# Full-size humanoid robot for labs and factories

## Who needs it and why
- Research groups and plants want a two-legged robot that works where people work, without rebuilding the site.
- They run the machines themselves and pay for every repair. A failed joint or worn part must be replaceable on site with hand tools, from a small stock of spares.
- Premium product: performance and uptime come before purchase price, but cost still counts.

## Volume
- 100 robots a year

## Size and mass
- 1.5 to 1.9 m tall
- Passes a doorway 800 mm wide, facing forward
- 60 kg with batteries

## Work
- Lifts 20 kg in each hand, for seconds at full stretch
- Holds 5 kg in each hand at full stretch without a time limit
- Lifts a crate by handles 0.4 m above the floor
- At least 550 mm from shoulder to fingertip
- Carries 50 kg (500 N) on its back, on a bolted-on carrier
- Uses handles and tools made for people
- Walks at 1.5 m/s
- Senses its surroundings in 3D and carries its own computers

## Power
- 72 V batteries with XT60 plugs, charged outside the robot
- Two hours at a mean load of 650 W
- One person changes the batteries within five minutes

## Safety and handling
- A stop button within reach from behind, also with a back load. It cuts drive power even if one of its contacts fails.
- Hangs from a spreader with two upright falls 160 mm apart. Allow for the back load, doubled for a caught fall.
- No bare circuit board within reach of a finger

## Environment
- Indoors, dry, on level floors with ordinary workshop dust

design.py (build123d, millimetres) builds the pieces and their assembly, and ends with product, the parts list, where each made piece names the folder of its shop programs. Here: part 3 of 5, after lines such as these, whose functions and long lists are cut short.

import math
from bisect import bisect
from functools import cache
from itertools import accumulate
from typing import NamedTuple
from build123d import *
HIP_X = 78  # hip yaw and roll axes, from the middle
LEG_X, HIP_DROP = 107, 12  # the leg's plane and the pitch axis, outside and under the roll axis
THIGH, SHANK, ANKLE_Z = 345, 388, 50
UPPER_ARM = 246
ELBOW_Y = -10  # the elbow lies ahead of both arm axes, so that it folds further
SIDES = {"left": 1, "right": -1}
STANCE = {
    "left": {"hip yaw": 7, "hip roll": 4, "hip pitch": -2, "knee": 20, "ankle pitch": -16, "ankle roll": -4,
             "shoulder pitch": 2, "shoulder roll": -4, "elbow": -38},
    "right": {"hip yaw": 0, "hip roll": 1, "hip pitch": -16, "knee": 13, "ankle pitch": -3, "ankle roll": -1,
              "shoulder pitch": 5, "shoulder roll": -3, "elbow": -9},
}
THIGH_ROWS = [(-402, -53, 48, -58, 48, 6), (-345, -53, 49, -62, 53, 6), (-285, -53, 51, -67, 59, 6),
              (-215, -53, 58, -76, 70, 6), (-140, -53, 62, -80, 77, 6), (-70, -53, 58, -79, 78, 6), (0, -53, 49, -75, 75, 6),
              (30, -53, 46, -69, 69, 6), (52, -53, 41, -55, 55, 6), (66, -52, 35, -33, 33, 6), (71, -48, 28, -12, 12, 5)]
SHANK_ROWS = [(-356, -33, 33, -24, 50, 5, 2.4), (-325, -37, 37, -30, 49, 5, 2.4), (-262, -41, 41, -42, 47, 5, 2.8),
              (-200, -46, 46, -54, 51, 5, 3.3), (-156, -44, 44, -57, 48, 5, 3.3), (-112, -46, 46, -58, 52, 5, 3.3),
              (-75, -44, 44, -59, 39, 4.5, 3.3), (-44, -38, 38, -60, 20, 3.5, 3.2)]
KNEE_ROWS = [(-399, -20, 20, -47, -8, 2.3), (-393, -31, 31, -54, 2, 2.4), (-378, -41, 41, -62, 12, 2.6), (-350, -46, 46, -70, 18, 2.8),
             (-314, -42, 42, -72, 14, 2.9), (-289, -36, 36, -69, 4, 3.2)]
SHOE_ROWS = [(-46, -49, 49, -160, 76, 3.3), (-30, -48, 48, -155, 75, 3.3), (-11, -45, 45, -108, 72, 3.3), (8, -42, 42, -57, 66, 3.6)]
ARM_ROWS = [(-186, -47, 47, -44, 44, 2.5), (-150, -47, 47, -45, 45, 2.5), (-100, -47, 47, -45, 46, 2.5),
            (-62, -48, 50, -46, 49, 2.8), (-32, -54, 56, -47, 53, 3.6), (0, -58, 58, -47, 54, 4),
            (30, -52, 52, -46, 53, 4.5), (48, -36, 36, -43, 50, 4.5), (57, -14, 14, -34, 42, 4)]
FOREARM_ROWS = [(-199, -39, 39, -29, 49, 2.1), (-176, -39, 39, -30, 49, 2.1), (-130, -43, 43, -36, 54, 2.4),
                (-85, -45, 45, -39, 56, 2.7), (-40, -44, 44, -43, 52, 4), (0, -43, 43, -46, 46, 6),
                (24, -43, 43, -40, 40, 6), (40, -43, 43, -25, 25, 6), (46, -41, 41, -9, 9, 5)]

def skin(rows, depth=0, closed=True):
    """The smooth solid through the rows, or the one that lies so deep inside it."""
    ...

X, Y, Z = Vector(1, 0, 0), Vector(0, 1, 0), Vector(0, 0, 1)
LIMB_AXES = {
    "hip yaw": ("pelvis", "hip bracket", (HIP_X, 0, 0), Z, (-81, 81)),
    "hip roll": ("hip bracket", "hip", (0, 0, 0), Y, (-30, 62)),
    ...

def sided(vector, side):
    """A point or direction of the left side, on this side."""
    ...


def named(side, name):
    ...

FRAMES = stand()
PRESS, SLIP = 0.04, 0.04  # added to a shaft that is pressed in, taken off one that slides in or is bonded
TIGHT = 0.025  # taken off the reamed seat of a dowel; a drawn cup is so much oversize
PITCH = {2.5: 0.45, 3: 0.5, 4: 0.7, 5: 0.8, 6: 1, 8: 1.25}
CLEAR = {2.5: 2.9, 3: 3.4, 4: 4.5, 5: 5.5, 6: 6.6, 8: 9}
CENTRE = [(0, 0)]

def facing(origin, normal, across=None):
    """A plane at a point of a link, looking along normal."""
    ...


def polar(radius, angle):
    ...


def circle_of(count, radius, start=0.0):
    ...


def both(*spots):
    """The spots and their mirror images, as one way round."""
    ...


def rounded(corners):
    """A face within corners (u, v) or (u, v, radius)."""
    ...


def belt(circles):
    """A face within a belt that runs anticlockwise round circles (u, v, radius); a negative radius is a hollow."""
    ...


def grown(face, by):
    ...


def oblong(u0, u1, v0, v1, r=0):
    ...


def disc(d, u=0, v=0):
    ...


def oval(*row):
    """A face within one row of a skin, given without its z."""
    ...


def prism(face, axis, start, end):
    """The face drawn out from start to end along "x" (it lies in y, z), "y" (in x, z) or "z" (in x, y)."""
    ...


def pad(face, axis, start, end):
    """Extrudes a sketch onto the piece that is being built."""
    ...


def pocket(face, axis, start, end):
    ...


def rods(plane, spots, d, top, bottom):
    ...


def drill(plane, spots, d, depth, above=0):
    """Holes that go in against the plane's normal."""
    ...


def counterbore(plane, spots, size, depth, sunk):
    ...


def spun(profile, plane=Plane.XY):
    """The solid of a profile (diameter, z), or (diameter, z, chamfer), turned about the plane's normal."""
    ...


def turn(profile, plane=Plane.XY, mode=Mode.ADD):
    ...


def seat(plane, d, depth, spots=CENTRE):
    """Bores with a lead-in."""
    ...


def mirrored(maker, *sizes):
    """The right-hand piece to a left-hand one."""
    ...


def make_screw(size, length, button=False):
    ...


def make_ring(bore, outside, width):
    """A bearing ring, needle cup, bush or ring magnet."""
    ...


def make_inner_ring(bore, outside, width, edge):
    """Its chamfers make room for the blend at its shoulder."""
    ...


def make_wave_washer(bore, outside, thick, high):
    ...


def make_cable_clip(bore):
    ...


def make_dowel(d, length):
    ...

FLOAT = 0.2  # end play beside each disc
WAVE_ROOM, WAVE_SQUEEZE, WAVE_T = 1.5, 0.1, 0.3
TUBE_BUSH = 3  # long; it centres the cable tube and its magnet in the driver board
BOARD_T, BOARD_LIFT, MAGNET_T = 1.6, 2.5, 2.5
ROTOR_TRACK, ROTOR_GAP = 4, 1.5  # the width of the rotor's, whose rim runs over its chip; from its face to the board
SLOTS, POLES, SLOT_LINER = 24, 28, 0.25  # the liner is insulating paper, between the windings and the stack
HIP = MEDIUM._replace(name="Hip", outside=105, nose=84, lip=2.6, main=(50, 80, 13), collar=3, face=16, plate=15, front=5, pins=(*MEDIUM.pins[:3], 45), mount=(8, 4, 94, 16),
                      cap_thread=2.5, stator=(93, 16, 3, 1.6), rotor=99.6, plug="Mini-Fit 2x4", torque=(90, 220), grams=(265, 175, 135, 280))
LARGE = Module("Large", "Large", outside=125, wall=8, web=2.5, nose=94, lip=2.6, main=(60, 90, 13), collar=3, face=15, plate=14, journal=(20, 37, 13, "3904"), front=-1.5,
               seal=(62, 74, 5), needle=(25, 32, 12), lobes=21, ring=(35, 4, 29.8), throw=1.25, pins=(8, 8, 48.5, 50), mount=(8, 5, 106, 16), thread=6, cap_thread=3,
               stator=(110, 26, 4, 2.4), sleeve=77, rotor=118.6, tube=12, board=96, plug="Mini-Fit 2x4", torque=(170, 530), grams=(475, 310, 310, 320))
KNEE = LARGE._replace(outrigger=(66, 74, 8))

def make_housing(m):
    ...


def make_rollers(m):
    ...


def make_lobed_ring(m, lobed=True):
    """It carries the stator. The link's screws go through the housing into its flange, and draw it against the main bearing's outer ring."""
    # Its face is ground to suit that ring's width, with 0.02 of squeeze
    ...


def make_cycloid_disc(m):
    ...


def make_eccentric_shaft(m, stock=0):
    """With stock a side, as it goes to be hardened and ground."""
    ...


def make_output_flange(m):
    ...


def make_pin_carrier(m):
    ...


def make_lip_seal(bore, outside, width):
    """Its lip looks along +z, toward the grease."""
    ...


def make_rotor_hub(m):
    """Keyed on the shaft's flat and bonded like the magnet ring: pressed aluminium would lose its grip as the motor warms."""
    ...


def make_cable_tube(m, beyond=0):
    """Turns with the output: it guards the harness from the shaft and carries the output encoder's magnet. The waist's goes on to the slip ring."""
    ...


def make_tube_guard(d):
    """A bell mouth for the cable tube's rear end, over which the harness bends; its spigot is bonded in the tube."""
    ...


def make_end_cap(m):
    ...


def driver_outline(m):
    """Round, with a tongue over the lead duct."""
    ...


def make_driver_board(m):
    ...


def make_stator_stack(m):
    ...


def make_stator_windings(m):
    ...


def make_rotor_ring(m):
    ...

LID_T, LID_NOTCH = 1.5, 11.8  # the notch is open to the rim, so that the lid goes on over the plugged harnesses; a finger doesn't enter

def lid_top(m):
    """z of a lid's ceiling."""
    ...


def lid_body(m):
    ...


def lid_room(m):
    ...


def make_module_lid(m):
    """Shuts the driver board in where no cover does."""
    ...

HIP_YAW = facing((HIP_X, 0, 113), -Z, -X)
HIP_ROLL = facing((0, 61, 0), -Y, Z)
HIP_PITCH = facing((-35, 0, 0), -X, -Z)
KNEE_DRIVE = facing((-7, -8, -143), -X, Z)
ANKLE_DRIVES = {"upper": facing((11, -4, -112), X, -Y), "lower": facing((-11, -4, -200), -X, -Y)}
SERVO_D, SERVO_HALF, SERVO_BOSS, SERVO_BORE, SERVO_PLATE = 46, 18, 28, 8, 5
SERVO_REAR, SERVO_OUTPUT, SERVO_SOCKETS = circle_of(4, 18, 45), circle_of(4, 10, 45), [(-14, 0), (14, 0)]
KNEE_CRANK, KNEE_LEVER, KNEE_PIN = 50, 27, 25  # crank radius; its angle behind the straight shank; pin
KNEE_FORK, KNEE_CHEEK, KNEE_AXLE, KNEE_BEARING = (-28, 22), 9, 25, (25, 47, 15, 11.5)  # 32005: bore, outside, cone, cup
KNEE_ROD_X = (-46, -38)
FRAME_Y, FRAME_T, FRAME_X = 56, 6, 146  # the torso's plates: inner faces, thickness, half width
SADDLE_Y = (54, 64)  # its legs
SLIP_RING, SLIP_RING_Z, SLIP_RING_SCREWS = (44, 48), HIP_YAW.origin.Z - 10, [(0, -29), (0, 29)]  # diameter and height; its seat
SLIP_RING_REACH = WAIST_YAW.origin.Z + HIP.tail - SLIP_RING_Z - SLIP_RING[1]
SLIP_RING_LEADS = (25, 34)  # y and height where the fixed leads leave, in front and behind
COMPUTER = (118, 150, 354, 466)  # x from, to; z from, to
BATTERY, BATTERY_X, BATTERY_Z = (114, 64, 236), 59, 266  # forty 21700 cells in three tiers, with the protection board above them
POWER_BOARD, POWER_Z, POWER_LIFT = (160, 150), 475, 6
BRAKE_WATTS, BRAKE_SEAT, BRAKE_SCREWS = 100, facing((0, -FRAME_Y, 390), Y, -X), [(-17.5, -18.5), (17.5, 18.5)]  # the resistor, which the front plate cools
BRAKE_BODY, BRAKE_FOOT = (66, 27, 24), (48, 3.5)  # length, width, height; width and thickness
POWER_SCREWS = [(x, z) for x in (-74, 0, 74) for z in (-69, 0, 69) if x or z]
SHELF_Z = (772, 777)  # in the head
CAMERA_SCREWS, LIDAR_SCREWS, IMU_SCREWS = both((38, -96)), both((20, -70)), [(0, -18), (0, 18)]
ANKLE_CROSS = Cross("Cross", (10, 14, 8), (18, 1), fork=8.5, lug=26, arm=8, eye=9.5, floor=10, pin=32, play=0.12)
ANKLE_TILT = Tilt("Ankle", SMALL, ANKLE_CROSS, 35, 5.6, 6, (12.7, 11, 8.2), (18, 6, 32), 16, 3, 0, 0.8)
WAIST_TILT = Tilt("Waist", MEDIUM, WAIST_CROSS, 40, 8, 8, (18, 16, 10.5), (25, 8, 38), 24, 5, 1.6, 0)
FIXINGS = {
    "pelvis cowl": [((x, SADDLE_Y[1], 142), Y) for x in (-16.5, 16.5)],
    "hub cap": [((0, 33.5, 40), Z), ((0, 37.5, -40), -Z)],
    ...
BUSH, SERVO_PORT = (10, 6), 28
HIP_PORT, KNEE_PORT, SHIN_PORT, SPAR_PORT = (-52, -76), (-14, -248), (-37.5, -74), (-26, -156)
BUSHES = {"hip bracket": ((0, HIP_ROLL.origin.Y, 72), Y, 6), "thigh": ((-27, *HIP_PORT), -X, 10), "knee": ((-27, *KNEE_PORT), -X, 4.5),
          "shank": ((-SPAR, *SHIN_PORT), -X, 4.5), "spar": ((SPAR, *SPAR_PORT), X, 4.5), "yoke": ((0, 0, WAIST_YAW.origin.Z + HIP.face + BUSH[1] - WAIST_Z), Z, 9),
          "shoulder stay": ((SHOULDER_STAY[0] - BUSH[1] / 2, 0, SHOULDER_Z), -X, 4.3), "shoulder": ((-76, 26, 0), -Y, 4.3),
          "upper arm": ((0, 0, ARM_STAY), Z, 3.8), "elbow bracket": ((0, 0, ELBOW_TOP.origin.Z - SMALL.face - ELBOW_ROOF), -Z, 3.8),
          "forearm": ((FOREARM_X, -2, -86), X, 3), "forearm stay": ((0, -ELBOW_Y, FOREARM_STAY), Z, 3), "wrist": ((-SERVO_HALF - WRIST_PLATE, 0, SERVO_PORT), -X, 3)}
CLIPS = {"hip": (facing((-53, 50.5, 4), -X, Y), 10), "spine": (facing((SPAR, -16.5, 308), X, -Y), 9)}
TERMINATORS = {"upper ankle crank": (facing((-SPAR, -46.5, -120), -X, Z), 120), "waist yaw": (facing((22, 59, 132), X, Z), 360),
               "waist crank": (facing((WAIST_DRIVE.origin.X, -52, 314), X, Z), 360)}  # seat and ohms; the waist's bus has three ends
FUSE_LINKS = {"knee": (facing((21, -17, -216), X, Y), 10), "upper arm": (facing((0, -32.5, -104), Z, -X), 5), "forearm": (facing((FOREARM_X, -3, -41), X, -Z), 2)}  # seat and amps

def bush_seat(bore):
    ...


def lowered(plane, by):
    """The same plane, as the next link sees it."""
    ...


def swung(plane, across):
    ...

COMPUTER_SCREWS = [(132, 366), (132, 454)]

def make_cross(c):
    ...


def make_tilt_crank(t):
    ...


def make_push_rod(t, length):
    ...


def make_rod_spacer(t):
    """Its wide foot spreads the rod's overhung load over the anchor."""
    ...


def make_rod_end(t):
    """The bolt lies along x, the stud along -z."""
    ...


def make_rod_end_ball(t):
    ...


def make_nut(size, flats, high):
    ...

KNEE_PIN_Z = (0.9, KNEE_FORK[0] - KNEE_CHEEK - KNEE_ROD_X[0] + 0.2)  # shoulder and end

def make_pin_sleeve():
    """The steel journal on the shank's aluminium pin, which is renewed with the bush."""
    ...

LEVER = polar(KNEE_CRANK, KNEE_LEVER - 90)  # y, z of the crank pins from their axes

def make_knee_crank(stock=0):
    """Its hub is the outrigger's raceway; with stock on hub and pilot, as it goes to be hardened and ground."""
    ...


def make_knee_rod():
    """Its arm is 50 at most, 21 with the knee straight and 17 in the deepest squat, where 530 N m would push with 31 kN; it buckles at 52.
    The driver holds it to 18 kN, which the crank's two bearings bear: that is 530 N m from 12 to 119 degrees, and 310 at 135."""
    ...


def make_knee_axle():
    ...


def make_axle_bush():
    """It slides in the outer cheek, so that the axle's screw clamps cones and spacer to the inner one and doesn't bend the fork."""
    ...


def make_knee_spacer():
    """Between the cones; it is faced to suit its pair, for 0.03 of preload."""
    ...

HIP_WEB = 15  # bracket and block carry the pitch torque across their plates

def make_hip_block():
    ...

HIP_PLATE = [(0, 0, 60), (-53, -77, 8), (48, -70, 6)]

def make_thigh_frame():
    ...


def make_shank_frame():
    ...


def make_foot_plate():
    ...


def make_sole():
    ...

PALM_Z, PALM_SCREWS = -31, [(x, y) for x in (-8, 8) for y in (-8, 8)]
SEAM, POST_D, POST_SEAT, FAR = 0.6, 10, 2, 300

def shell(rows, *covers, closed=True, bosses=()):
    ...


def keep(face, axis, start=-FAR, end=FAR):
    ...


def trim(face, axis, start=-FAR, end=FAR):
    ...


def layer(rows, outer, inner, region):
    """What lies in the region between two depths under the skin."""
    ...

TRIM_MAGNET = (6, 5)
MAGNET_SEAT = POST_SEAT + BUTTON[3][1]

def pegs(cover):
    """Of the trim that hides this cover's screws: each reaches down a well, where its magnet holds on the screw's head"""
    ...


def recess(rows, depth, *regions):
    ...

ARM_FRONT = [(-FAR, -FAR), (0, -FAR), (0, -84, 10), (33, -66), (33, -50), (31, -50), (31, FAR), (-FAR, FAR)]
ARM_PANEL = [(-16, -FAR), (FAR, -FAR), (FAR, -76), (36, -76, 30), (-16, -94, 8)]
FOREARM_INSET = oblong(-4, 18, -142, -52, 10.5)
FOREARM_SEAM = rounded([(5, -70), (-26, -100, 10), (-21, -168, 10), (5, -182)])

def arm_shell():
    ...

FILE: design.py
def make_rear_arm_shell():
    with BuildPart() as rear:
        arm_shell()
        trim(grown(rounded(ARM_FRONT), SEAM), "x")
        trim(grown(rounded(ARM_PANEL), SEAM), "y", -FAR, 26 + SEAM)
        trim(rounded([(-FAR, FAR), (-FAR, -156), (6, -32), (FAR, 212), (FAR, FAR)]), "y", 0, 44)  # the bracket swings here
    return rear.part


def make_arm_panel():
    with BuildPart() as panel:
        arm_shell()
        keep(rounded(ARM_PANEL), "y", -FAR, 26)
    return panel.part


def make_forearm_cover(way):
    with BuildPart() as cover:
        shell(FOREARM_ROWS, "outer forearm", "inner forearm")
        keep(oblong(way * SEAM / 2, way * FAR, -FAR, FAR), "y")
        trim(oblong(-31, 31, -64, FAR, 8), "y", -FAR, 0)
        trim(oblong(-31, 31, -8, FAR, 8), "y", 0, FAR)
        folded = Rot(-LIMB_AXES["elbow"][4][0], 0, 0) * Pos(0, -ELBOW_Y, UPPER_ARM)
        add(folded * prism(oblong(-48, 48, -46, 46, 39), "z", ARM_ROWS[0][0] - 1, -100), mode=Mode.SUBTRACT)  # scoop for the upper arm
        recess(FOREARM_ROWS, 1.2, prism(oblong(-FAR, FAR, -187, -185), "y", -FAR, FAR))  # cuff
        if way > 0:
            recess(FOREARM_ROWS, 1.2, prism(FOREARM_INSET, "x", 0, FAR))
        else:
            recess(FOREARM_ROWS, 1.2, prism(FOREARM_SEAM, "y", -FAR, 0) - prism(grown(FOREARM_SEAM, -1.6), "y", -FAR, 0))
    return cover.part


def make_forearm_inset():
    with BuildPart() as strip:
        add(layer(FOREARM_ROWS, -0.5, 1, prism(FOREARM_INSET, "x", 0, FAR)))
        add([peg & skin(FOREARM_ROWS) for peg in pegs("outer forearm")])
    return strip.part


PALM_T, HAND_SHELL_SCREWS = 15, [(-22, -65), (22, -65)]


def make_hand_shell():
    """The back of the hand, which rises over the wrist's roll servo."""
    with BuildPart() as back:
        pad(rounded([(PALM_T, -79), (PALM_T + 4, -79), (23, -50, 60), (29, -22, 30), (27, -6), (24.5, -6), (26, -22, 26), (PALM_T, -56)]), "y", -50, 50)
        keep(rounded(both((0, -78, 60), (43, -72, 5), (40, -40, 60), (27, -4, 6))), "x")
        counterbore(Plane.YZ.offset(PALM_T + 10), HAND_SHELL_SCREWS, 3, 10, 10 - POST_SEAT)
    return back.part


# Legs
THIGH_SIDE = [(FAR, FAR), (0, FAR), (0, 66), (-36, 58, 40), (-66, 16, 50), (-68, -170, 200), (-56, -248, 16), (FAR, -248)]
THIGH_END = [(-FAR, -288), (-58, -288, 8), (-32, -346, 30), (-14, -372, 18), (40, -368, 30), (41, -322, 60), (52, -262), (FAR, -262), (FAR, -500), (-FAR, -500)]
SHIN_EDGE = [(-FAR, -FAR - 100), (2, -FAR - 100), (-18, -222, 6), (-36, -222, 6), (-38, 0), (-FAR, 0)]
SHANK_TOP = [(-FAR, -36), (-64, -46), (-40, -62, 30), (FAR, -86), (FAR, 0), (-FAR, 0)]


def make_pelvis_cowl():
    """One in front and one behind shut in the boards of the three yaw modules, and the slip ring."""
    foot, y, r = HIP_YAW.origin.Z + SEAM / 2, SADDLE_Y[1], HIP.board / 2
    ceiling, hips = HIP_YAW.origin.Z - lid_top(HIP), [Rot(0, 0, angle) * HIP_YAW.location for angle in (0, 180)]
    plan = lambda wall: rounded(both((HIP_X - 4, -5), (HIP_X - 4, r - 8 + wall), (60, 51 + wall, 20), (31, y + wall, 12)))
    with BuildPart() as cowl:
        pad(plan(POST_SEAT), "z", foot, ceiling + LID_T)
        add([hip * solid for hip in hips for solid in lid_body(HIP)])
        pocket(grown(plan(POST_SEAT), -POST_SEAT), "z", foot, ceiling)
        add([hip * solid for hip in hips for solid in (*lid_room(HIP), prism(disc(HIP.outside + 1), "z", HIP.rim - HIP.web, 0))], mode=Mode.SUBTRACT)
        for way in (1, -1):
            pocket(Rot(0, 0, 90 - 90 * way) * grown(driver_outline(HIP), 0.8), "z", ceiling - 4, FAR)
            x, z = HIP.lugs[0][0], HIP_YAW.origin.Z - HIP.rim + HIP.web  # it slides past the heads of the caps' screws
            pocket(oblong(way * x - 3, way * x + 3, 0, x + 3), "z", ceiling, FAR)
            pocket(oblong(way * (HIP_X + x) - 3, way * (HIP_X + x) + 3, 0, FAR), "z", z - 1, z + 3)
        pocket(oblong(-22.3, 22.3, 0, y), "z", ceiling, FAR)
        pocket(oblong(-10, 10, 132, 152, 2), "y", y + 1.2, FAR)
        drill(Plane.XZ.offset(-y), [(at[0], at[2]) for at, _ in FIXINGS["pelvis cowl"]], CLEAR[3], POST_SEAT)
        keep(oblong(-FAR, FAR, SEAM / 2, FAR), "z")
    return cowl.part


def make_hub_cap():
    rear = HIP_ROLL.origin.Y - HIP.face
    step = rear - HIP_WEB - 1
    with BuildPart() as cap:
        turn([(0, -47), (74, -47), (74, -46), (77, -46), (77, -47), (88, -47, 3), (88, rear), (85.6, rear), (85.6, step), (83, step), (83, -44.5, 2), (0, -44.5)], facing((0, 0, 0), Y))
        for at, way in FIXINGS["hub cap"]:
            pad(oblong(-6, 6, at[2], at[2] + 3 * way.Z), "y", step, rear)
            counterbore(facing(at, way).offset(10), CENTRE, 3, 10, 10 - POST_SEAT)
        pocket(oblong(30, 60, -17, 17), "y", -35, rear)
        pocket(oblong(12, FAR, -FAR, FAR), "y", step + 0.5, rear)
    return cap.part


def thigh_shell():
    shell(THIGH_ROWS, "thigh front", "outer thigh", "inner thigh")


def thigh_openings():
    pocket(grown(belt(HIP_PLATE), 1), "x", -FAR, HIP_PITCH.origin.X + 1)
    post = rods(facing(*FIXINGS["outer thigh"][-1]), CENTRE, POST_D + 1, FAR, 0)
    add(prism(oblong(-50.2, 46, -500, -204, 14), "y", 10, FAR).cut(*post), mode=Mode.SUBTRACT)  # the calf folds in here, behind that post
    pocket(rounded([(FAR, -209), (62, -209), (51, -218, 8), (45.5, -262), (40.5, -322), (43, -340), (FAR, -340)]), "x", -FAR, -46)  # leaves a land on that edge
    drill(facing((-60, *KNEE_PORT), -X), CENTRE, 16, 20)


def make_thigh_front(upper):
    """Longer than the sintering chamber, so it is bonded from two pieces"""
    with BuildPart() as front:
        thigh_shell()
        if not upper:
            add(layer(THIGH_ROWS, -1.5, 1, prism(oblong(-42, FAR, -254, -244), "x", -FAR, FAR)))  # lip under the side panels
            recess(THIGH_ROWS, 1.2, prism(oblong(18, 26, -324, -292, 3.9), "x", 0, FAR))
            recess(THIGH_ROWS, 1.2, spun([(36, 30), (40, 30), (40, 70), (36, 70)], facing((0, 0, -THIGH), -X)))  # ring and eye on the inner side of the knee
            pocket(disc(10, 0, -THIGH), "x", -FAR, -30)
        trim(grown(rounded(THIGH_SIDE), SEAM), "x")
        trim(rounded(THIGH_END), "x")
        thigh_openings()
        pocket(rounded([(-32, -92, 8), (22, -92, 8), (18, 30, 12), (-32, 30, 12)]), "y", -FAR, -50)  # window over the hip's drum
        keep(oblong(-FAR, FAR, -60, FAR if upper else -2 * FAR), "x")
    return front.part


def make_thigh_panel(way):
    with BuildPart() as panel:
        thigh_shell()
        keep(rounded(THIGH_SIDE), "x", way * SEAM / 2 - 24, way * FAR)
        thigh_openings()
    return panel.part


def make_knee_cap():
    shield = rounded(both((17, -378, 12), (25, -296, 6)))
    with BuildPart() as cap:
        shell(KNEE_ROWS, "knee cap", closed=False)
        keep(rounded([(-FAR, -420), (-62, -420), (-45, -384, 20), (-29, -360, 30), (-26, -324, 8), (-15, -314), (-15, -280), (-FAR, -280)]), "x")
        add(layer(KNEE_ROWS, -2.5, 1, prism(shield, "y", -FAR, -40)))
    return cap.part

def shank_shell():
    shell(SHANK_ROWS, "shin", "outer calf", "inner calf", closed=False)
    trim(rounded(SHANK_TOP), "x")
    drill(facing((-60, *SHIN_PORT), -X), CENTRE, 14, 35)


def make_shin():
    with BuildPart() as shin:
        shank_shell()
        keep(rounded(SHIN_EDGE), "x")
        add(layer(SHANK_ROWS, -2.5, 1, prism(rounded(both((11, -352, 3), (17, -252, 6))), "y", -FAR, 0)))  # guard
        recess(SHANK_ROWS, 1.2, prism(disc(5, 0, -78), "y", -FAR, 0))  # dimple under the knee
    return shin.part


def make_calf(way):
    with BuildPart() as calf:
        shank_shell()
        trim(grown(rounded(SHIN_EDGE), SEAM), "x")
        keep(rounded([(-FAR, -370), (6, -370), (22, -333, 12), (FAR, -333), (FAR, 0), (-FAR, 0)]), "x", way * SEAM / 2, way * FAR)
    return calf.part


def make_shoe(toe):
    with BuildPart() as shoe:
        shell(SHOE_ROWS, "toe cap", "heel cap", closed=False)
        keep(oblong(-FAR, 8, -FAR, FAR) if toe else oblong(8 + SEAM, FAR, -FAR, FAR), "x")
        if toe:  # lands on the instep's edge and on the tip
            trim(oval(-39, 39, -54, 64, 3.6), "z", 0)
            keep(oval(-50, 50, -158.4, 78, 3.2), "z")
    return shoe.part


# ---------------------------------------------------------------- bought units and the power board
USB_C = (8.6, 2.8)


def mouth(plane, wide, high):
    """The opening of a socket."""
    add(plane.location * prism(oblong(-wide / 2, wide / 2, -high / 2, high / 2), "z", -2.5, 0), mode=Mode.SUBTRACT)


def make_servo_case():
    with BuildPart() as case:
        turn([(SERVO_BORE, -SERVO_HALF, 1), (SERVO_D, -SERVO_HALF, 1), (SERVO_D, SERVO_HALF - 2, 1), (SERVO_BOSS + 0.1, SERVO_HALF - 2),
              (SERVO_BOSS + 0.1, SERVO_HALF - 8), (SERVO_BORE, SERVO_HALF - 8)])
        drill(facing((0, 0, -SERVO_HALF), -Z), SERVO_REAR, 3, 7)
        for x, _ in SERVO_SOCKETS:
            pocket(oblong(x - 2.6, x + 2.6, -5.4, 5.4), "z", -SERVO_HALF, 5 - SERVO_HALF)
    return case.part


def make_servo_output():
    with BuildPart() as output:
        turn([(SERVO_BORE, SERVO_HALF - 8), (SERVO_BOSS, SERVO_HALF - 8), (SERVO_BOSS, SERVO_HALF), (SERVO_BORE + 2.9, SERVO_HALF),
              (SERVO_BORE + 2.9, SERVO_HALF + 1.5), (SERVO_BORE, SERVO_HALF + 1.5)])
        drill(Plane.XY.offset(SERVO_HALF), SERVO_OUTPUT, 3, 7)
    return output.part


FINGERS = {"index": (-31, -83), "middle": (-10.5, -85), "ring": (10.5, -84), "little": (31, -81)}  # y, z of the knuckles
FINGER_W, PHALANX, THUMB_ROOT = 18, 33, (0, -34, -43)
PALM_SOCKET = (0, 24, -37.5)
CURL = {"left": (14, 22), "right": (4, 12)}


def make_palm():
    with BuildPart() as palm:
        pad(rounded([(-42, -72, 4), (42, -72, 4), (41, -50, 10), (PALM_SOCKET[1], -42), (PALM_SOCKET[1], PALM_Z, 2), (-22, PALM_Z, 2), (-22, -55, 2), (-42, -55, 4)]), "x", -PALM_T, PALM_T)
        chamfer([e for face in palm.faces().filter_by(Axis.X) for e in face.edges()], 1.5)
        for y, z in FINGERS.values():
            pad(belt([(0, z, 7), (0, -66, 7)]), "y", y - 4, y + 4)
        pad(belt([(0, THUMB_ROOT[1], 7), (0, -18, 7)]), "z", THUMB_ROOT[2] - 4, THUMB_ROOT[2] + 4)
        drill(Plane.XY.offset(PALM_Z), PALM_SCREWS, 3, 7)
        mouth(facing(PALM_SOCKET, Y), 10.8, 5.2)
        drill(Plane.YZ.offset(PALM_T), HAND_SHELL_SCREWS, 3, 2 * PALM_T)
    return palm.part


def finger_body(length, tip):
    """From a fork round the y axis down to that length."""
    pad(rounded([(-7.5, 7.5, 7.5), (-8.5, -length, tip), (8.5, -length, tip), (7.5, 7.5, 7.5)]), "y", -FINGER_W / 2, FINGER_W / 2)
    keep(oblong(-8.6, 8.6, -FINGER_W / 2, FINGER_W / 2, 5), "z")
    pocket(oblong(-10, 10, -8, 10), "y", -4.1, 4.1)


def make_phalanx(crossed=False):
    """A finger's first bone; the thumb's has its next joint across the first."""
    with BuildPart() as bone:
        finger_body(PHALANX - 10, 2)
        pad(belt([(0, -PHALANX, 7), (0, -20, 7)]), "x" if crossed else "y", -4, 4)
    return bone.part


def make_fingertip(length):
    with BuildPart() as tip:
        finger_body(length, 7.5)
        keep(rounded(both((FINGER_W / 2 - 1, -length, 6), (FINGER_W / 2 + 1, 10))), "x")
        add(prism(oblong(-12, 12, -12, 12), "z", -length / 2 - 1, -length / 2 + 1) - prism(oblong(-6, 6, -7, 7, 4), "z", -length, 0), mode=Mode.SUBTRACT)
    return tip.part


FAN, FAN_Z, FAN_SCREWS, FAN_HEADER = 50, 402, [(-20, -20), (20, 20)], 130
PORTS = {"supply": (34, 450, 4.2, 7.2), "buses": (2, 450, 30.8, 5.2), "network": (-38, 448, 12, 8.5), "upper USB": (-20, 432, *USB_C), "lower USB": (-20, 420, *USB_C)}
CAMERA_SOCKET, LIDAR_SOCKET = (6, -84, 792), (20, -62, 762)


def make_computer(hand):
    """About the middle of its inner face, which has the sockets; the fins look out along +x."""
    (x0, x1, z0, z1), middle = COMPUTER, sum(COMPUTER[2:]) / 2
    with BuildPart() as computer:
        pad(oblong(-FRAME_Y, FRAME_Y, z0 - middle, z1 - middle, 3), "x", 0, x1 - x0)
        add([prism(oblong(y - 1.5, y + 1.5, -FAR, FAR), "x", x1 - x0 - 9, x1 - x0) for y in range(-50, 51, 5) if abs(y) != 20], mode=Mode.SUBTRACT)
        for way in (1, -1):
            add([rod for x, z in COMPUTER_SCREWS for rod in rods(facing((x - x0, way * FRAME_Y, z - middle), Y * way), CENTRE, 4, 0, -8)], mode=Mode.SUBTRACT)
        drill(facing((x1 - x0, 0, FAN_Z - middle), X), circle_of(4, math.hypot(*FAN_SCREWS[0]), 45), 3, 8)
        mouth(facing((FAN_HEADER - x0, 0, z0 - middle), -Z, Y), 6.8, 5.2)
        for y, z, wide, high in PORTS.values():
            mouth(facing((0, hand * y, z - middle), -X), wide, high)
    return computer.part


def make_fan():
    with BuildPart() as fan:
        pad(oblong(-FAN / 2, FAN / 2, -FAN / 2, FAN / 2, 4), "z", 0, 10)
        turn([(22, 0), (FAN - 3, 0), (FAN - 3, 10), (22, 10)], mode=Mode.SUBTRACT)
        add([prism(Rot(0, 0, 360 * k / 7) * oblong(6, FAN / 2 - 1.3, 2, 5), "z", 2, 9) for k in range(7)])
        drill(Plane.XY.offset(10), circle_of(4, math.hypot(*FAN_SCREWS[0]), 45), CLEAR[3], 10)
    return fan.part


def make_battery():
    w, d, h = BATTERY
    with BuildPart() as pack:
        pad(oblong(-w / 2, w / 2, 0, d, 7), "z", 0, h)
        pocket(oblong(-32, 32, h - 19, h - 4, 6), "y", d - 10, d)  # grip
        pocket(oblong(-8.2, 8.2, 33.5, 42.5), "z", h - 2.5, h)  # XT60
    return pack.part


def make_slip_ring_stator():
    (d, high), (y, z) = SLIP_RING, SLIP_RING_LEADS
    with BuildPart() as stator:
        pad(disc(d), "z", 0, high)
        pad(oblong(-7, 7, -33, 33, 5), "z", 0, 3)
        pad(oblong(-12, 12, -y, y), "z", z - 8, z + 8)
        drill(Plane.XY.offset(high), CENTRE, 18.1, 12)
        drill(Plane.XY.offset(3), SLIP_RING_SCREWS, CLEAR[3], 3)
    return stator.part


def make_slip_ring_rotor():
    high = SLIP_RING[1]
    with BuildPart() as rotor:
        pad(disc(18), "z", high - 12, high + 7)
        seat(Plane.XY.offset(high + 7), HIP.tube - 2 * PRESS, 7)  # its rubber sleeve grips the cable tube
    return rotor.part


def make_power_board():
    with BuildPart() as board:
        with BuildSketch():
            RectangleRounded(*POWER_BOARD, 4)
        extrude(amount=BOARD_T)
        drill(Plane.XY.offset(BOARD_T), POWER_SCREWS, 3.2, BOARD_T)
    return board.part


TERMINATOR = (14, 4, 3)  # a potted resistor at the far end of a bus; its leads leave along x


def make_terminator():
    long, wide, high = TERMINATOR
    with BuildPart() as resistor:
        pad(oblong(-long, 0, -wide / 2, wide / 2, 0.5), "z", 0, high)
    return resistor.part


FUSE_LINK = (18, 8, 5)  # a fuse potted into a harness; the wires enter and leave along x


def make_fuse_link():
    long, wide, high = FUSE_LINK
    with BuildPart() as link:
        pad(oblong(-long / 2, long / 2, -wide / 2, wide / 2, 0.5), "z", 0, high)
    return link.part


def make_brake_resistor():
    (long, wide, high), (foot, thick) = BRAKE_BODY, BRAKE_FOOT
    with BuildPart() as resistor:
        pad(rounded(both((wide / 2, 0), (wide / 2, high, 6))), "x", -long / 2, long / 2)
        pad(oblong(-long / 2 + 9, long / 2 - 9, -foot / 2, foot / 2, 2), "z", 0, thick)
        drill(Plane.XY.offset(thick), BRAKE_SCREWS, CLEAR[4], thick)
    return resistor.part


def make_inertial_unit():
    with BuildPart() as unit:
        pad(oblong(-14, 14, -23, 23, 3), "z", 0, 2)
        pad(oblong(-14, 14, -14, 14, 2), "z", 2, 14)
        drill(Plane.XY.offset(2), IMU_SCREWS, CLEAR[3], 2)
        mouth(facing((0, 0, 14), Z, Y), *USB_C)
    return unit.part


def make_stereo_camera():
    with BuildPart() as camera:
        pad(oblong(-45, 45, SHELF_Z[1], SHELF_Z[1] + 25, 4), "y", -108, -84)
        drill(Plane.XZ.offset(108), both((0, SHELF_Z[1] + 14), (25, SHELF_Z[1] + 14)), 11, 1.5)
        drill(facing((0, 0, SHELF_Z[1]), -Z, -X), CAMERA_SCREWS, 3, 7)
        mouth(facing(CAMERA_SOCKET, Y), *USB_C)
    return camera.part


def make_lidar():
    with BuildPart() as lidar:
        pad(oblong(-32, 32, SHELF_Z[0] - 44, SHELF_Z[0], 5), "y", -106, -62)
        pocket(oblong(-26, 26, SHELF_Z[0] - 38, SHELF_Z[0] - 8, 4), "y", -106, -105)
        drill(Plane.XY.offset(SHELF_Z[0]), LIDAR_SCREWS, 3, 7)
        mouth(facing(LIDAR_SOCKET, Y, Z), *USB_C)
    return lidar.part


def make_panel_switch(mushroom):
    knob = [(14, 10), (30, 10), (30, 20, 3), (0, 20)] if mushroom else [(14, 3), (0, 3)]
    with BuildPart() as switch:
        turn([(0, -28), (15, -28), (15, -12), (16, -12), (16, 0), (22, 0), (22, 4), (14, 4), *knob])
        mouth(facing((0, 0, -28), -Z), 10.8 if mushroom else 6.8, 5.2)
    return switch.part


# ---------------------------------------------------------------- parts list and order of assembly
MAKERS, PIECES, PLACES, NAMES, MOTORS, HOLDS, STAGES, SCREWS = {}, {}, {}, {}, {}, {}, {}, {}
THREADED = ("hip yaw", "shoulder pitch", "shoulder roll", "arm yaw", "elbow")  # a harness bends into these modules' tubes
LID_LUGS = (1, 3)  # the cap screws that hold a lid too, as seen from behind
BODIES = {link: [] for link in FRAMES}
JOINS, JOINTS, COUPLES, LOOPS, DRIVES, ORDER = [], [], [], [], [], []
ALLOY, ANODISED, MOULDED = "aluminium 7075-T6", "#25262a anodised", "PC-ABS V0"
SILVER, DARK, BLACK = "#b4bac4 paint", "#33373d paint", "#17181b paint"


def made(name, material, finish, maker, *sizes, **more):
    MAKERS[name] = maker, sizes
    PIECES[name] = {"folder": name.lower().replace(" ", "_"), "material": material, "finish": finish, **more}
    return name


def handed(side, name, material, finish, maker, *sizes):
    """A piece that the right side has as a mirror image."""
    return made(f"{side.capitalize()} {name}", material, finish, *((maker,) if side == "left" else (mirrored, maker)), *sizes)


def bought(name, sold_as, maker, *sizes, **more):
    MAKERS[name] = maker, sizes
    PIECES[name] = {"bought": sold_as, **more}
    return name


def copies(name):
    maker, sizes = MAKERS[name]
    piece = maker(*sizes)
    return [Part(piece.wrapped.Moved(place.wrapped)) for place in PLACES[name]]


def listed(vector):
    return [round(v, 6) for v in vector]


class Link:

    def __init__(self, name, side="", base=0):
        self.name, self.side = named(side, name), side
        self.place = FRAMES[self.name] * Pos(0, 0, -base)
        self.home = Plane(self.place)

    def point(self, *at):
        return self.home.from_local_coords(sided(Vector(*at), self.side))

    def way(self, along):
        return self.point(along) - self.home.origin

    def plane(self, plane):
        return Plane(self.point(plane.origin), self.way(plane.x_dir), self.way(plane.z_dir))


class Bench:
    """A sub-assembly, and the steps that build it."""

    def __init__(self, name):
        self.name, self.steps = name, []

    def put(self, piece, body, places, way=None, travel=80, along_with=False):
        """Fits copies, which come from that way, and gives their names."""
        names = []
        for place in places if isinstance(places, list) else [places]:
            PLACES.setdefault(piece, []).append(place.location if isinstance(place, Plane) else place)
            names.append(f"{piece}-{len(PLACES[piece])}")
        BODIES.setdefault(body, []).extend(names)
        if along_with:
            self.steps[-1]["put"] += names
        else:
            self.steps.append({"put": [*names], **({"from": listed(way), "travel": travel} if self.steps else {})})
        return names if isinstance(places, list) else names[0]

    def fit(self, piece, link, way=Z, place=Pos(), travel=120):
        """Fits a piece that is drawn in its link's own frame."""
        name = self.put(piece, link.name, link.plane(place) if isinstance(place, Plane) else link.place * place, link.way(way), travel)
        NAMES[f"{link.side} {piece.lower().removeprefix(link.side + ' ')}".strip()] = name
        return name

    def take(self, other, way=None, travel=120, path=None):
        """Fits a finished sub-assembly."""
        ORDER.append({"group": other.name, "steps": other.steps})
        move = {"path": [listed(step) for step in path]} if path else {"from": listed(way), "travel": travel} if self.steps else {}
        self.steps.append({"put": ["@" + other.name], **move})

    def screws(self, size, length, body, plane, spots, button=False, well=0):
        """Screws whose heads bear on the plane, at the foot of a well so deep."""
        # All have a locking patch on the thread, which is not drawn
        kind, standard = ("Button screw", "ISO7380") if button else ("Screw", "ISO4762")
        piece = bought(f"{kind} M{size}x{length}", f"{standard} M{size}x{length}", make_screw, size, length, button, finish="blackened steel")
        return self.put(piece, body, [plane.location * Pos(u, v) for u, v in spots], plane.z_dir, length + well + 5)

    def bearing(self, name, sold_as, sizes, bodies, place, way, grams=None, edge=0):
        """Both rings of a bearing, the outer on the first body; gives the outer and the inner."""
        bore, outside, width = sizes
        seam = round(bore + (outside - bore) * (0.5 if "crossed" in sold_as else 0.32), 1)
        more = {"material": "bearing steel", "finish": "ground steel", "grams": grams / 2} if grams else {}
        outer = self.put(bought(f"{name} outer ring", sold_as, make_ring, seam + 0.1, outside, width, **more), bodies[0], place, way)
        ring = (make_inner_ring, bore, seam, width, edge) if edge else (make_ring, bore, seam, width)
        inner = self.put(bought(f"{name} inner ring", sold_as, *ring, **more), bodies[1], place, along_with=True)
        return outer, inner


def join(how, first, *others):
    JOINS.extend([first, other, how] for other in others)


def hinge(name, on, moves, at, axis, **more):
    JOINTS.append({"name": name, "type": "hinge", "on": on, "moves": moves, "at": listed(at), "axis": listed(axis), **more})


def dowel(d, length):
    return bought(f"Dowel {d}x{length}", f"hardened dowel pin {d} m6 x {length}, steel, ISO 8734", make_dowel, d, length,
                  material="bearing steel", finish="ground steel")


def jam_nut(size):
    return bought(f"Jam nut M{size}", f"ISO4035 M{size}", make_nut, size, *{6: (10, 3), 8: (13, 4)}[size])


def needle_cup(bore, outside, width):
    # The two smaller discs' cups and the knee's outrigger are narrower than the catalogue's, and made to order
    return bought(f"Needle bearing {bore}x{width}", f"full-complement drawn cup needle bearing {bore} x {outside} x {width}", make_ring, bore + 0.02, outside + TIGHT, width,
                  material="bearing steel", finish="steel", grams=round(0.004 * (outside ** 2 - bore ** 2) * width, 1))


def build_module(m, joint, plane, angle, fixed, moving, lidded):
    """Builds the module that turns a hinge, its output turned by angle, and gives its bench. A lid brings two of the cap's screws."""
    bench, at, back, n = Bench(f"{joint} module"), plane.location, -plane.z_dir, m.name
    rotor, flipped = f"{joint} rotor", lambda z: Plane(plane.from_local_coords((0, 0, z)), plane.x_dir, back)
    out, spin = at * Rot(0, 0, angle), at * Rot(0, 0, -m.lobes * angle)
    sense = 1 if any(j["name"] == joint and j["on"] == fixed for j in JOINTS) else -1
    housing = bench.put(made(f"{'Knee' if m.outrigger else n} housing", ALLOY, ANODISED, make_housing, m), fixed, at)
    sold_as = "sealed full-complement crossed roller bearing {} x {} x {}".format(*m.main)
    outer, inner = bench.bearing(f"{n} main bearing", sold_as, m.main, (fixed, moving), at, back, m.grams[3], m.root + 0.1)
    flange = bench.put(made(f"{n} output flange", ALLOY, "aluminium", make_output_flange, m), moving, out, back)
    ring = bench.put(made(f"{n} lobed ring", "alloy steel 42CrMo4", "steel", make_lobed_ring, m), fixed, at, back)
    pins = bench.put(dowel(m.pins[1], m.pins[3]), moving, [out * Pos(u, v, m.pin_ends[0]) for u, v in m.pin_spots], back)
    # The main bearing bears no interference: its rings are push fits, clamped from both sides.
    join("press", housing, outer)
    join("glue", housing, ring)
    join("press", flange, inner, *pins)
    if m.outrigger:
        join("press", housing, bench.put(needle_cup(*m.outrigger), fixed, at * Pos(0, 0, m.tip - m.outrigger[2]), -back))
    count, (_, d, long) = m.lobes + 1, m.ring
    rollers = bought(f"{m.gears} ring rollers", f"set of {count} needle rollers {d} x {long} G2, DIN 5402", make_rollers, m,
                     material="bearing steel", finish="ground steel", grams=round(0.0061 * count * d * d * long))
    rollers = bench.put(rollers, fixed, at * Pos(0, 0, m.seal_seat + FLOAT / 2), back)

    bore, outside, width, number = m.journal
    kind = "double-row ball bearing" if number[0] == "3" else "ball bearing"
    sold_as, grams = f"sealed {kind} {number}-2RS C3, {bore} x {outside} x {width}", round(0.0042 * (outside ** 2 - bore ** 2) * width)
    journal = lambda on, z, way: on.bearing(f"Bearing {number}", sold_as, m.journal[:3], (moving, rotor), at * Pos(0, 0, z), way, grams)
    front, discs, sizes = journal(bench, m.front, back), [], (bore + 0.2, round(1.22 * bore, 1), WAVE_T)
    spring = bought(f"Wave washer {bore}", "wave spring washer {} x {} x {}, free height 2.4, 30 N".format(*sizes), make_wave_washer, *sizes, WAVE_ROOM + 2 * WAVE_SQUEEZE,
                    material="spring steel", finish="steel", flexible=True)
    bench.put(spring, rotor, at * Pos(0, 0, m.front - WAVE_ROOM - WAVE_SQUEEZE), back)
    for k, z in enumerate(m.discs):
        place, body = spin * Rot(0, 0, 180 * k) * Pos(m.throw, 0, z) * Rot(0, 0, (m.lobes + 1) * angle), f"{joint} disc {k + 1}"
        discs.append(bench.put(made(f"{m.gears} cycloid disc", "alloy steel 42CrMo4", "ground steel", make_cycloid_disc, m), body, place, back))
        join("press", discs[k], bench.put(needle_cup(*m.needle), body, place, back))
        if k == 0:
            shaft = bench.put(made(f"{n} eccentric shaft", "case-hardening steel 16MnCr5", "ground steel", make_eccentric_shaft, m), rotor, spin, back)
            hinge(rotor, fixed, rotor, plane.origin, axis_of(joint))
        hinge(body, rotor, body, place.position, axis_of(joint))
        COUPLES.append({"follows": body, "drive": rotor, "ratio": -(m.lobes + 1) / m.lobes, "between": [discs[k], rollers], "planet": True})
    COUPLES.insert(-2, {"follows": rotor, "drive": joint, "ratio": -m.lobes * sense, "between": [discs[0], pins[0]], "planet": True})
    cage = Bench(f"{joint} carrier")
    carrier = cage.put(made(f"{m.gears} pin carrier", ALLOY, "#55585c hard anodised", make_pin_carrier, m), moving, out * Pos(0, 0, m.carrier))
    rear = journal(cage, m.hub, -back)
    bench.take(cage, back)
    join("press", flange, front[0])
    join("press", carrier, rear[0], *pins)
    seal = bought(f"Lip seal {m.seal[0]}", "radial shaft lip seal {} x {} x {}".format(*m.seal), make_lip_seal, *m.seal,
                  material="rubber NBR", finish="black rubber", grams=round(m.seal[0] / 10))
    join("press", ring, bench.put(seal, fixed, at * Pos(0, 0, m.seal_seat - m.seal[2]), back))

    motor = f"frameless outer-rotor torque motor {m.stator[0]} x {m.stator[1]}, 72 V, {m.torque[1] / m.lobes / 0.85:.1f} N m peak"
    stack = bench.put(bought(f"{n} stator stack", motor, make_stator_stack, m, material="laminated silicon steel", finish="steel", grams=m.grams[0]), fixed, at, back)
    windings = bench.put(bought(f"{n} stator windings", motor, make_stator_windings, m, material="copper, potted", finish="copper", grams=m.grams[1]),
                         fixed, at, along_with=True)
    magnets = bench.put(bought(f"{n} rotor ring", motor, make_rotor_ring, m, material="steel ring with neodymium magnets", finish="nickel", grams=m.grams[2]),
                        rotor, at, along_with=True)
    hub = bench.put(made(f"{n} rotor hub", ALLOY, "aluminium", make_rotor_hub, m), rotor, spin, back)
    encoder = lambda d, rim, poles: bought(f"Encoder magnet {d}", f"encoder ring magnet {d} x {rim} x {MAGNET_T}, N42SH, {poles}", make_ring, d + SLIP, rim, MAGNET_T,
                                           material="neodymium", finish="nickel", grams=round(0.0059 * (rim ** 2 - d ** 2) * MAGNET_T, 1))
    join("glue", ring, stack)
    join("glue", hub, shaft, magnets)
    join("glue", hub, bench.put(encoder(*m.rotor_magnet, f"{POLES} poles on the face"), rotor, at * Pos(0, 0, m.board_seat + ROTOR_GAP), back))

    NAMES[f"{joint} end cap"] = bench.put(made(f"{n} end cap", ALLOY, ANODISED, make_end_cap, m), fixed, at, back)
    bench.screws(m.cap_thread, 8, fixed, flipped(m.rim - m.web), [lug for k, lug in enumerate(m.lugs) if k not in lidded])
    board = bench.put(made(f"{n} driver board", "FR4", "green", make_driver_board, m), fixed, flipped(m.board_seat), back)
    bench.screws(2.5, 5, fixed, flipped(m.board_seat - BOARD_T), m.board_screws, button=True)
    join("solder", board, windings)
    bush = bought(f"Tube bush {m.tube}", f"polyamide plain bush {m.tube} x {m.tube + 2} x {TUBE_BUSH}", make_ring, m.tube + 0.08, m.tube + 2 - SLIP, TUBE_BUSH,
                  material="PA66", finish="grey plastic", grams=0.2)
    join("glue", board, bench.put(bush, fixed, at * Pos(0, 0, m.board_seat - BOARD_T), back))
    kind, beyond = ("Waist", SLIP_RING_REACH) if joint == "waist yaw" else (n, 0)
    tube = bench.put(made(f"{kind} cable tube", "stainless steel 304", "stainless steel", make_cable_tube, m, beyond), moving, at * Pos(0, 0, m.tail - beyond), back)
    join("glue", tube, flange, bench.put(encoder(*m.output_magnet, "diametral"), moving, at * Pos(0, 0, m.tail), back))
    if joint.endswith(THREADED):
        join("glue", tube, bench.put(made(f"Tube guard {m.tube}", "PA12", "grey plastic", make_tube_guard, m.tube), moving, at * Pos(0, 0, m.tail), back))
    MOTORS[joint], NAMES[f"{joint} board"], NAMES[f"{joint} tube"] = [windings, magnets], board, tube
    return bench


def axis_of(joint):
    return next(j["axis"] for j in JOINTS if j["name"] == joint)


def range_of(joint):
    return next(j["range"] for j in JOINTS if j["name"] == joint)


def drive(joint, motor, torque, rpm, **more):
    DRIVES.append({"joint": joint, "by": MOTORS[motor], "rated": torque[0], "peak": torque[1], "speed": 6 * rpm, **more})


def tilt_drives(t, joint, motors, rpm):
    """Two cranks pitch a joint when they turn together, and roll it when they turn against each other."""
    spread = (t.anchor + t.spacer + t.ball[1] / 2) / t.lever
    for axis, other, motor, gain in (("pitch", "roll", motors[0], 2), ("roll", "pitch", motors[1], 2 * spread)):
        drive(f"{joint} {axis}", motor, [round(gain * torque) for torque in t.module.torque], rpm, **{"with": f"{joint} {other}"})


def frame(name, maker, *sizes):
    return made(name, ALLOY, ANODISED, maker, *sizes)


def threads(plane, spots, size, depth):
    ends = lambda u, v: [listed(plane.from_local_coords((u, v, z))) for z in (0, -depth)]
    return [{"male": False, "d": size, "pitch": PITCH[size], **dict(zip(("from", "to"), ends(u, v)))} for u, v in spots]


def fit_module(bench, m, joint, link, plane, moving, rpm=None, lidded=(), path=None, clock=None):
    """Puts a module into its seat on a link and screws it there; clock is the way that its first output thread lies."""
    clock = clock or Link(moving, link.side).way(plane.x_dir)
    joint, plane = named(link.side, joint), link.plane(plane)
    angle = math.degrees(math.atan2(clock.dot(plane.y_dir), clock.dot(plane.x_dir)))
    bench.take(build_module(m, joint, plane, angle, link.name, named(link.side, moving), lidded), -plane.z_dir, path=path)
    bench.screws(m.mount[1], m.mount[3], link.name, plane.offset(m.grip), m.mount_spots)
    if rpm:
        drive(joint, joint, m.torque, rpm)


def bolt_output(bench, m, link, plane, under, body=None, first=0, button=False):
    """Screws a link to a module's flange; so much of the link lies under the heads."""
    length = {3: 6 + m.thread, 4: 16 if m is HIP else 12, 6: 20, 9: 20}[under]
    bench.screws(m.thread, length, body or link.name, link.plane(plane).offset(m.face + under), m.output_spots[first:], button)


def fit_servo(bench, joint, link, plane, moving, rpm, under=2):
    joint, plane = named(link.side, joint), link.plane(plane)
    sold_as = f"hollow servo actuator {SERVO_D} x {2 * SERVO_HALF}, strain wave 100:1, 72 V, CAN, two encoders, 25 N m peak"
    case = bought("Servo case", sold_as, make_servo_case, material="aluminium", finish="aluminium", grams=185,
                  threads=threads(facing((0, 0, -SERVO_HALF), -Z), SERVO_REAR, 3, 7))
    output = bought("Servo output", sold_as, make_servo_output, material="steel", finish="steel", grams=35,
                    threads=threads(Plane.XY.offset(SERVO_HALF), SERVO_OUTPUT, 3, 7))
    MOTORS[joint] = [bench.put(case, link.name, plane, plane.z_dir), bench.put(output, named(link.side, moving), plane, along_with=True)]
    bench.screws(3, 6 + under, link.name, Plane(plane.offset(-SERVO_HALF - under).origin, plane.x_dir, -plane.z_dir), SERVO_REAR)
    drive(joint, joint, (8, 25), rpm)


def bolt_horn(bench, link, plane, under=2):
    bench.screws(3, 8 if under < SERVO_PLATE else 10, link.name, link.plane(plane).offset(SERVO_HALF + under), SERVO_OUTPUT)


def screw_cover(bench, link, name):
    seats = [link.plane(facing(at, out).offset(POST_SEAT)) for at, out in FIXINGS.get(name, ())]
    SCREWS[link.name, name] = [bench.screws(3, 8, link.name, plane, CENTRE, button=True, well=30 * (name == "thigh front"))[0] for plane in seats]


def fit_trim(bench, link, piece, cover, way, place=Pos()):
    """A trim over a cover's screws, which pulls off by hand."""
    unit = Bench(f"{piece.lower()} {len(PLACES.get(piece, ())) + 1}")
    panel = unit.fit(piece, link, place=place)
    magnet = bought("Trim magnet", "neodymium disc magnet {} x {}, N45, 10 N".format(*TRIM_MAGNET), make_dowel, *TRIM_MAGNET, material="neodymium", finish="nickel", grams=1.1)
    for (at, out), screw in zip(FIXINGS[cover], SCREWS[link.name, cover]):
        if out == way:
            holder = unit.put(magnet, link.name, link.plane(facing(at, out).offset(MAGNET_SEAT)), link.way(-out), 10)
            join("glue", panel, holder)
            join("magnet", holder, screw)
    bench.take(unit, link.way(way), 200)


def fit_cover(bench, link, name, finish, way, maker, *sizes, handed_=False, material="PA12"):
    """Fits a cover, and the screws of its fixings."""
    piece = handed(link.side, name, material, finish, maker, *sizes) if handed_ else made(name.capitalize(), material, finish, maker, *sizes)
    cover = bench.fit(piece, link, way, travel=200)
    screw_cover(bench, link, name)
    return cover


def fit_lid(bench, m, link, plane):
    plane = link.plane(plane)
    bench.put(made(f"{m.name} module lid", "PA12", BLACK, make_module_lid, m), link.name, plane, -plane.z_dir, 30)
    bench.screws(m.cap_thread, 10, link.name, Plane(plane.offset(m.rim - m.web - 2).origin, plane.x_dir, -plane.z_dir), [m.lugs[k] for k in LID_LUGS])


def fit_bush(bench, link, name, holder):
    """A split strain-relief bush, which grips the harness where it passes a frame."""
    # It is drawn as squeezed into its hole, without the lips that snap behind the edges
    at, way, bore = BUSHES[name]
    plane, hole = link.plane(facing(at, way)), bush_seat(bore)
    piece = bought(f"Cable bush {bore}", f"split strain relief bush {hole} x {BUSH[1]} for cable {bore}", make_ring, bore, hole, BUSH[1],
                   material="TPE", finish="black rubber", grams=0.5)
    bush = bench.put(piece, link.name, plane.offset(-BUSH[1]), plane.z_dir, 10)
    join("press", holder, bush)
    HOLDS[f"{link.side} {name}".strip()] = {"by": bush, "at": listed(plane.offset(-BUSH[1] / 2).origin), "along": listed(plane.z_dir)}


def fit_clip(bench, link, name):
    plane, bore = link.plane(CLIPS[name][0]), CLIPS[name][1]
    piece = bought(f"Cable clip {bore}", f"nylon P-clip for cable {bore}, screw M3", make_cable_clip, bore, material="PA66", finish="black plastic", grams=0.6)
    clip = bench.put(piece, link.name, plane, plane.z_dir, 15)
    bench.screws(3, 6, link.name, plane.offset(2), CENTRE, button=True)
    HOLDS[f"{link.side} {name}".strip()] = {"by": clip, "at": listed(plane.from_local_coords((bore / 2 + 5, 0, bore / 2 + 1))), "along": listed(plane.y_dir)}


def fit_terminator(bench, link, joint, holder):
    plane, ohms = TERMINATORS[joint]
    piece = bought(f"Terminator {ohms}", f"potted resistor {ohms} ohm with leads", make_terminator, material="epoxy", finish="black plastic", grams=0.3)
    name = NAMES[named(link.side, f"{joint} terminator")] = bench.put(piece, link.name, link.plane(plane), link.way(plane.z_dir), 10)
    join("glue", holder, name)


def fit_fuse_link(bench, link, name, holder):
    plane, amps = FUSE_LINKS[name]
    piece = bought(f"Fuse link {amps}", f"potted in-line fuse T{amps} A 125 V DC with leads", make_fuse_link, material="epoxy", finish="black plastic", grams=1.5)
    NAMES[f"{link.side} {name} fuse"] = bench.put(piece, link.name, link.plane(plane), link.way(plane.z_dir), 10)
    join("glue", holder, NAMES[f"{link.side} {name} fuse"])


def fit_thrust_washers(bench, c, link, holder, centre, reach, way):
    """Bonded to the inner faces of two lugs, or of a fork, which lie at that reach to each side of the centre."""
    sizes = (c.cup[0], *c.washer)
    piece = bought(f"Thrust washer {c.cup[0]}", "self-lubricating polymer thrust washer {} x {} x {}, 80 MPa".format(*sizes), make_ring, c.cup[0] + 0.2, *c.washer,
                   material="PA6-GF30", finish="grey plastic", grams=round(0.0012 * (sizes[1] ** 2 - sizes[0] ** 2) * sizes[2], 1))
    planes = [link.plane(facing(centre + out, out.normalized())).offset(-c.washer[1]) for out in (reach, -reach)]
    join("glue", holder, *bench.put(piece, link.name, planes, link.way(way), 30))


def fit_cross(bench, c, lugs, holder, link):
    """Pins a cross between the lugs of a foot or of the waist yoke."""
    fit_thrust_washers(bench, c, lugs, holder, Vector(), Y * c.lug, Z)
    cross = bench.fit(made(c.name, "alloy steel 42CrMo4", "blackened steel", make_cross, c), link)
    for way in (Y, -Y):
        join("press", holder, bench.put(needle_cup(*c.cup), lugs.name, lugs.plane(facing(way * c.lug, way)), lugs.way(way)))
        join("press", cross, bench.put(dowel(c.cup[0], c.end - c.floor), link.name, link.plane(facing(way * c.floor, way)), link.way(way)))
    return cross


def pin_cross(bench, c, fork, holder, link, cross):
    """Closes the joint with the pitch pin."""
    for way in (X, -X):
        join("press", holder, bench.put(needle_cup(*c.cup), fork.name, link.plane(facing(way * c.fork, way)), link.way(way)))
    join("press", cross, bench.put(dowel(c.cup[0], c.pin), link.name, link.plane(facing(X * -c.pin / 2, X)), link.way(X)))

def fit_crank_and_rod(bench, t, name, link, plane, other, centre):
    """A module on link that tilts the other link about centre. Gives the step that screws the rod's lower end."""
    m, out, body = t.module, plane.z_dir, named(link.side, f"{name} crank")
    reach, way = m.face + t.crank + t.washer + t.ball[1] / 2, X * math.copysign(1, plane.origin.X)
    crank = lambda angle: swung(plane, Vector(0, *polar(-1, angle)))
    upper = lambda angle: link.point(crank(angle).from_local_coords((-t.lever, 0, reach)))
    anchor = way * (t.anchor + t.spacer + t.ball[1] / 2) + Y * t.lever
    lower, span, angle = other.point(anchor), (upper(0) - link.point(centre + anchor)).length, 0
    for _ in range(30):
        angle -= math.degrees(((upper(angle) - lower).length - span) / t.lever)
    hinge(body, link.name, body, link.point(plane.origin), link.way(X) * SIDES.get(link.side, 1), range=[round(-58 - angle), round(58 - angle)])
    fit_module(bench, m, f"{name} crank", link, plane, f"{name} crank", clock=link.way(crank(angle).x_dir))
    bench.put(made(f"{t.name} crank", "alloy steel 42CrMo4", "blackened steel", make_tilt_crank, t), body, link.plane(crank(angle)), link.way(out))
    bolt_output(bench, m, link, crank(angle), m.thread - 1, body, button=t is ANKLE_TILT)
    if t.washer:
        washer = bought(f"Washer M{t.thread}", f"hardened washer M{t.thread}, 45 HRC", make_ring, t.thread + 0.4, 2 * t.thread, t.washer,
                        material="hardened steel", finish="blackened steel", grams=t.thread / 5)
        bench.put(washer, body, link.plane(crank(angle)).location * Pos(-t.lever, 0, m.face + t.crank), link.way(out))

    rod, along, length = Bench(named(link.side, f"{name} rod")), (upper(angle) - lower).normalized(), round(span) - 2 * (t.eye[2] - 12)
    across, gap = link.way(X) - along * along.dot(link.way(X)), (span - length) / 2
    rod.put(frame(f"{name.capitalize()} rod", make_push_rod, t, length), rod.name, Plane(lower + along * gap, across, along))
    sold_as = f"high-misalignment rod end M{t.thread}, male, bore {t.thread}"
    stud = {"male": True, "d": t.thread, "pitch": PITCH[t.thread], "from": [0, 0, -t.eye[2]], "to": [0, 0, -t.eye[0] / 2 - 2]}
    for at, look, holder, bolt in ((upper(angle), along, body, link.plane(Plane.XY)), (lower, -along, other.name, other.plane(Plane.XY))):
        end, place = Bench(f"{rod.name} end at {holder}"), Plane(at, across, look)
        end.put(bought(f"Rod end M{t.thread}", sold_as, make_rod_end, t, material="steel", finish="zinc steel", grams=5 * t.thread - 19, threads=[stud]), rod.name, place)
        end.put(bought(f"Rod end ball M{t.thread}", sold_as, make_rod_end_ball, t, material="bearing steel", finish="chrome", grams=5 * t.thread - 24), holder,
                Plane(at, bolt.x_dir, bolt.z_dir), along_with=True)
        end.put(jam_nut(t.thread), rod.name, place.offset(-gap).location * Rot(0, 0, 30), -look)
        rod.take(end, look)
    bench.take(rod, link.way(out), 12)
    bench.screws(t.thread, {6: 16, 8: 25}[t.thread], body, link.plane(crank(angle).offset(reach + t.ball[1] / 2)), [(-t.lever, 0)], button=t.thread == 6)
    JOINTS.append({"name": rod.name, "type": "ball", "on": body, "moves": rod.name, "at": listed(upper(angle)), "axis": listed(link.way(X)),
                   "range": {"tilt": [-15, 15], "lean": [-15, 15], "turn": [-80, 80]}})
    LOOPS.append({"between": [rod.name, other.name], "type": "ball", "at": listed(lower), "axis": listed(link.way(X))})

    def close(bench):
        bench.put(made(f"{t.name} rod spacer", "alloy steel 42CrMo4", "blackened steel", make_rod_spacer, t), other.name,
                  other.plane(facing(way * t.anchor + Y * t.lever, way)), other.way((2 * Y - Z).normalized() if t is WAIST_TILT else Y), 120)
        bench.screws(t.thread, {6: 22, 8: 35}[t.thread], other.name, other.plane(facing(anchor, way).offset(t.ball[1] / 2)), CENTRE, button=t.thread == 6)
    return close


def build_shank(side):
    shank, cross_link, foot = (Link(name, side) for name in ("shank", "ankle cross", "foot"))
    sole = Bench(f"{side} foot")
    plate = sole.fit(frame("Foot plate", make_foot_plate), foot)
    join("glue", plate, sole.fit(made("Sole", "rubber NR", "black rubber", make_sole), foot, -Z, Pos(0, 0, -ANKLE_Z)))
    cross = fit_cross(sole, ANKLE_CROSS, foot, plate, cross_link)
    bench = Bench(f"{side} shank")
    spar = bench.fit(handed(side, "shank frame", ALLOY, ANODISED, make_shank_frame), shank)
    fit_bush(bench, shank, "shank", spar)
    fit_bush(bench, shank, "spar", spar)
    fit_terminator(bench, shank, "upper ankle crank", spar)
    fit_thrust_washers(bench, ANKLE_CROSS, shank, spar, -Z * SHANK, X * ANKLE_CROSS.fork, -Z)
    bench.take(sole, shank.way(-Z))
    pin_cross(bench, ANKLE_CROSS, shank, spar, cross_link, cross)
    for name, plane in reversed(ANKLE_DRIVES.items()):
        fit_crank_and_rod(bench, ANKLE_TILT, f"{name} ankle", shank, plane, foot, -Z * SHANK)(bench)
    tilt_drives(ANKLE_TILT, f"{side} ankle", [f"{side} {name} ankle crank" for name in ANKLE_DRIVES], 90)
    return bench


def build_leg(side):
    hip, thigh, shank = (Link(name, side) for name in ("hip", "thigh", "shank"))
    bench, crank, rod = Bench(f"{side} leg"), f"{side} knee crank", Bench(f"{side} knee rod")
    bone = bench.fit(handed(side, "thigh frame", ALLOY, ANODISED, make_thigh_frame), thigh)
    fit_bush(bench, thigh, "thigh", bone)
    fit_bush(bench, thigh, "knee", bone)
    fit_fuse_link(bench, thigh, "knee", bone)
    fit_module(bench, LARGE, "hip pitch", thigh, HIP_PITCH, "hip", 100, lidded=LID_LUGS)
    hinge(crank, thigh.name, crank, thigh.point(KNEE_DRIVE.origin), axis_of(f"{side} knee"), range=range_of(f"{side} knee"))
    lever = Vector(0, *polar(KNEE_CRANK, KNEE_LEVER - 90 + STANCE[side]["knee"]))
    fit_module(bench, KNEE, "knee crank", thigh, KNEE_DRIVE, "knee crank", clock=thigh.way(lever))
    drive(f"{side} knee", crank, LARGE.torque, 100)
    bench.put(made("Knee crank", "alloy steel 42CrMo4", "blackened steel", make_knee_crank), crank, thigh.plane(swung(KNEE_DRIVE, lever)), thigh.way(-X))
    bolt_output(bench, LARGE, thigh, swung(KNEE_DRIVE, lever), 9, crank)

    bore, outside, cone, cup = KNEE_BEARING
    sold_as, steel = f"sealed taper roller bearing, bore {bore}, outside {outside}, {cone} wide", {"material": "bearing steel", "finish": "ground steel"}
    for x, way in zip(KNEE_FORK, (X, -X)):
        plane = thigh.plane(facing((x, 0, -THIGH), way))
        join("press", bone, bench.put(bought("Knee bearing cup", sold_as, make_ring, 39.1, outside, cup, grams=40, **steel), thigh.name, plane.offset(cone - cup), -plane.z_dir))
        bench.put(bought("Knee bearing cone", sold_as, make_ring, bore, 39, cone, grams=70, **steel), shank.name, plane, along_with=True)
        if way == X:
            bench.put(made("Knee spacer", "alloy steel 42CrMo4", "blackened steel", make_knee_spacer), shank.name, plane.offset(cone), plane.z_dir)
    bench.take(build_shank(side), shank.way(-Z))
    bench.fit(made("Knee axle", "alloy steel 42CrMo4", "blackened steel", make_knee_axle), shank, -X, facing((KNEE_FORK[0] - KNEE_CHEEK, 0, 0), X))
    cheek = facing((KNEE_FORK[1], 0, 0), X)
    bench.fit(made("Axle bush", "alloy steel 42CrMo4", "blackened steel", make_axle_bush), shank, X, cheek)
    bench.screws(6, 12, shank.name, shank.plane(cheek.offset(KNEE_CHEEK + 3)), CENTRE, button=True)
    stub = facing((KNEE_FORK[0] - KNEE_CHEEK, *LEVER), -X).offset(KNEE_PIN_Z[0])
    join("glue", NAMES[f"{side} shank frame"], bench.fit(made("Pin sleeve", "alloy steel 42CrMo4", "blackened steel", make_pin_sleeve), shank, -X, stub))

    eyes = [Vector(KNEE_ROD_X[1], y, z) + lever for y, z in ((KNEE_DRIVE.origin.Y, KNEE_DRIVE.origin.Z), (0, -THIGH))]
    bar = rod.put(made("Knee rod", "alloy steel 42CrMo4", "blackened steel", make_knee_rod), rod.name, thigh.plane(Plane(eyes[0], eyes[1] - eyes[0], -X)))
    bush = bought("Knee bush", f"wrapped composite bush {KNEE_PIN} x {KNEE_PIN + 3} x 8", make_ring, KNEE_PIN, KNEE_PIN + 3 + 2 * PRESS, 8, material="steel, bronze, PTFE", finish="bronze", grams=7.5)
    join("press", bar, *rod.put(bush, rod.name, [thigh.plane(facing(eye, -X)) for eye in eyes], thigh.way(-X)))
    bench.take(rod, thigh.way(-X))
    for eye, body in zip(eyes, (crank, shank.name)):
        end = thigh.plane(facing(eye, -X).offset(8.2))
        bench.put(made("Pin washer", "stainless steel 304", "stainless steel", make_ring, CLEAR[4], KNEE_PIN + 4, 1), body, end, end.z_dir)
        bench.screws(4, 8, body, end.offset(1), CENTRE, button=True)
    hinge(rod.name, crank, rod.name, thigh.point(eyes[0]), axis_of(crank))
    LOOPS.append({"between": [rod.name, shank.name], "at": listed(thigh.point(eyes[1])), "axis": axis_of(crank)})

    dress_leg(bench, side)
    bench.fit(handed(side, "hip block", ALLOY, ANODISED, make_hip_block), hip, -X)
    bolt_output(bench, LARGE, hip, lowered(HIP_PITCH, (-LEG_X, 0, HIP_DROP)), 6)
    return bench
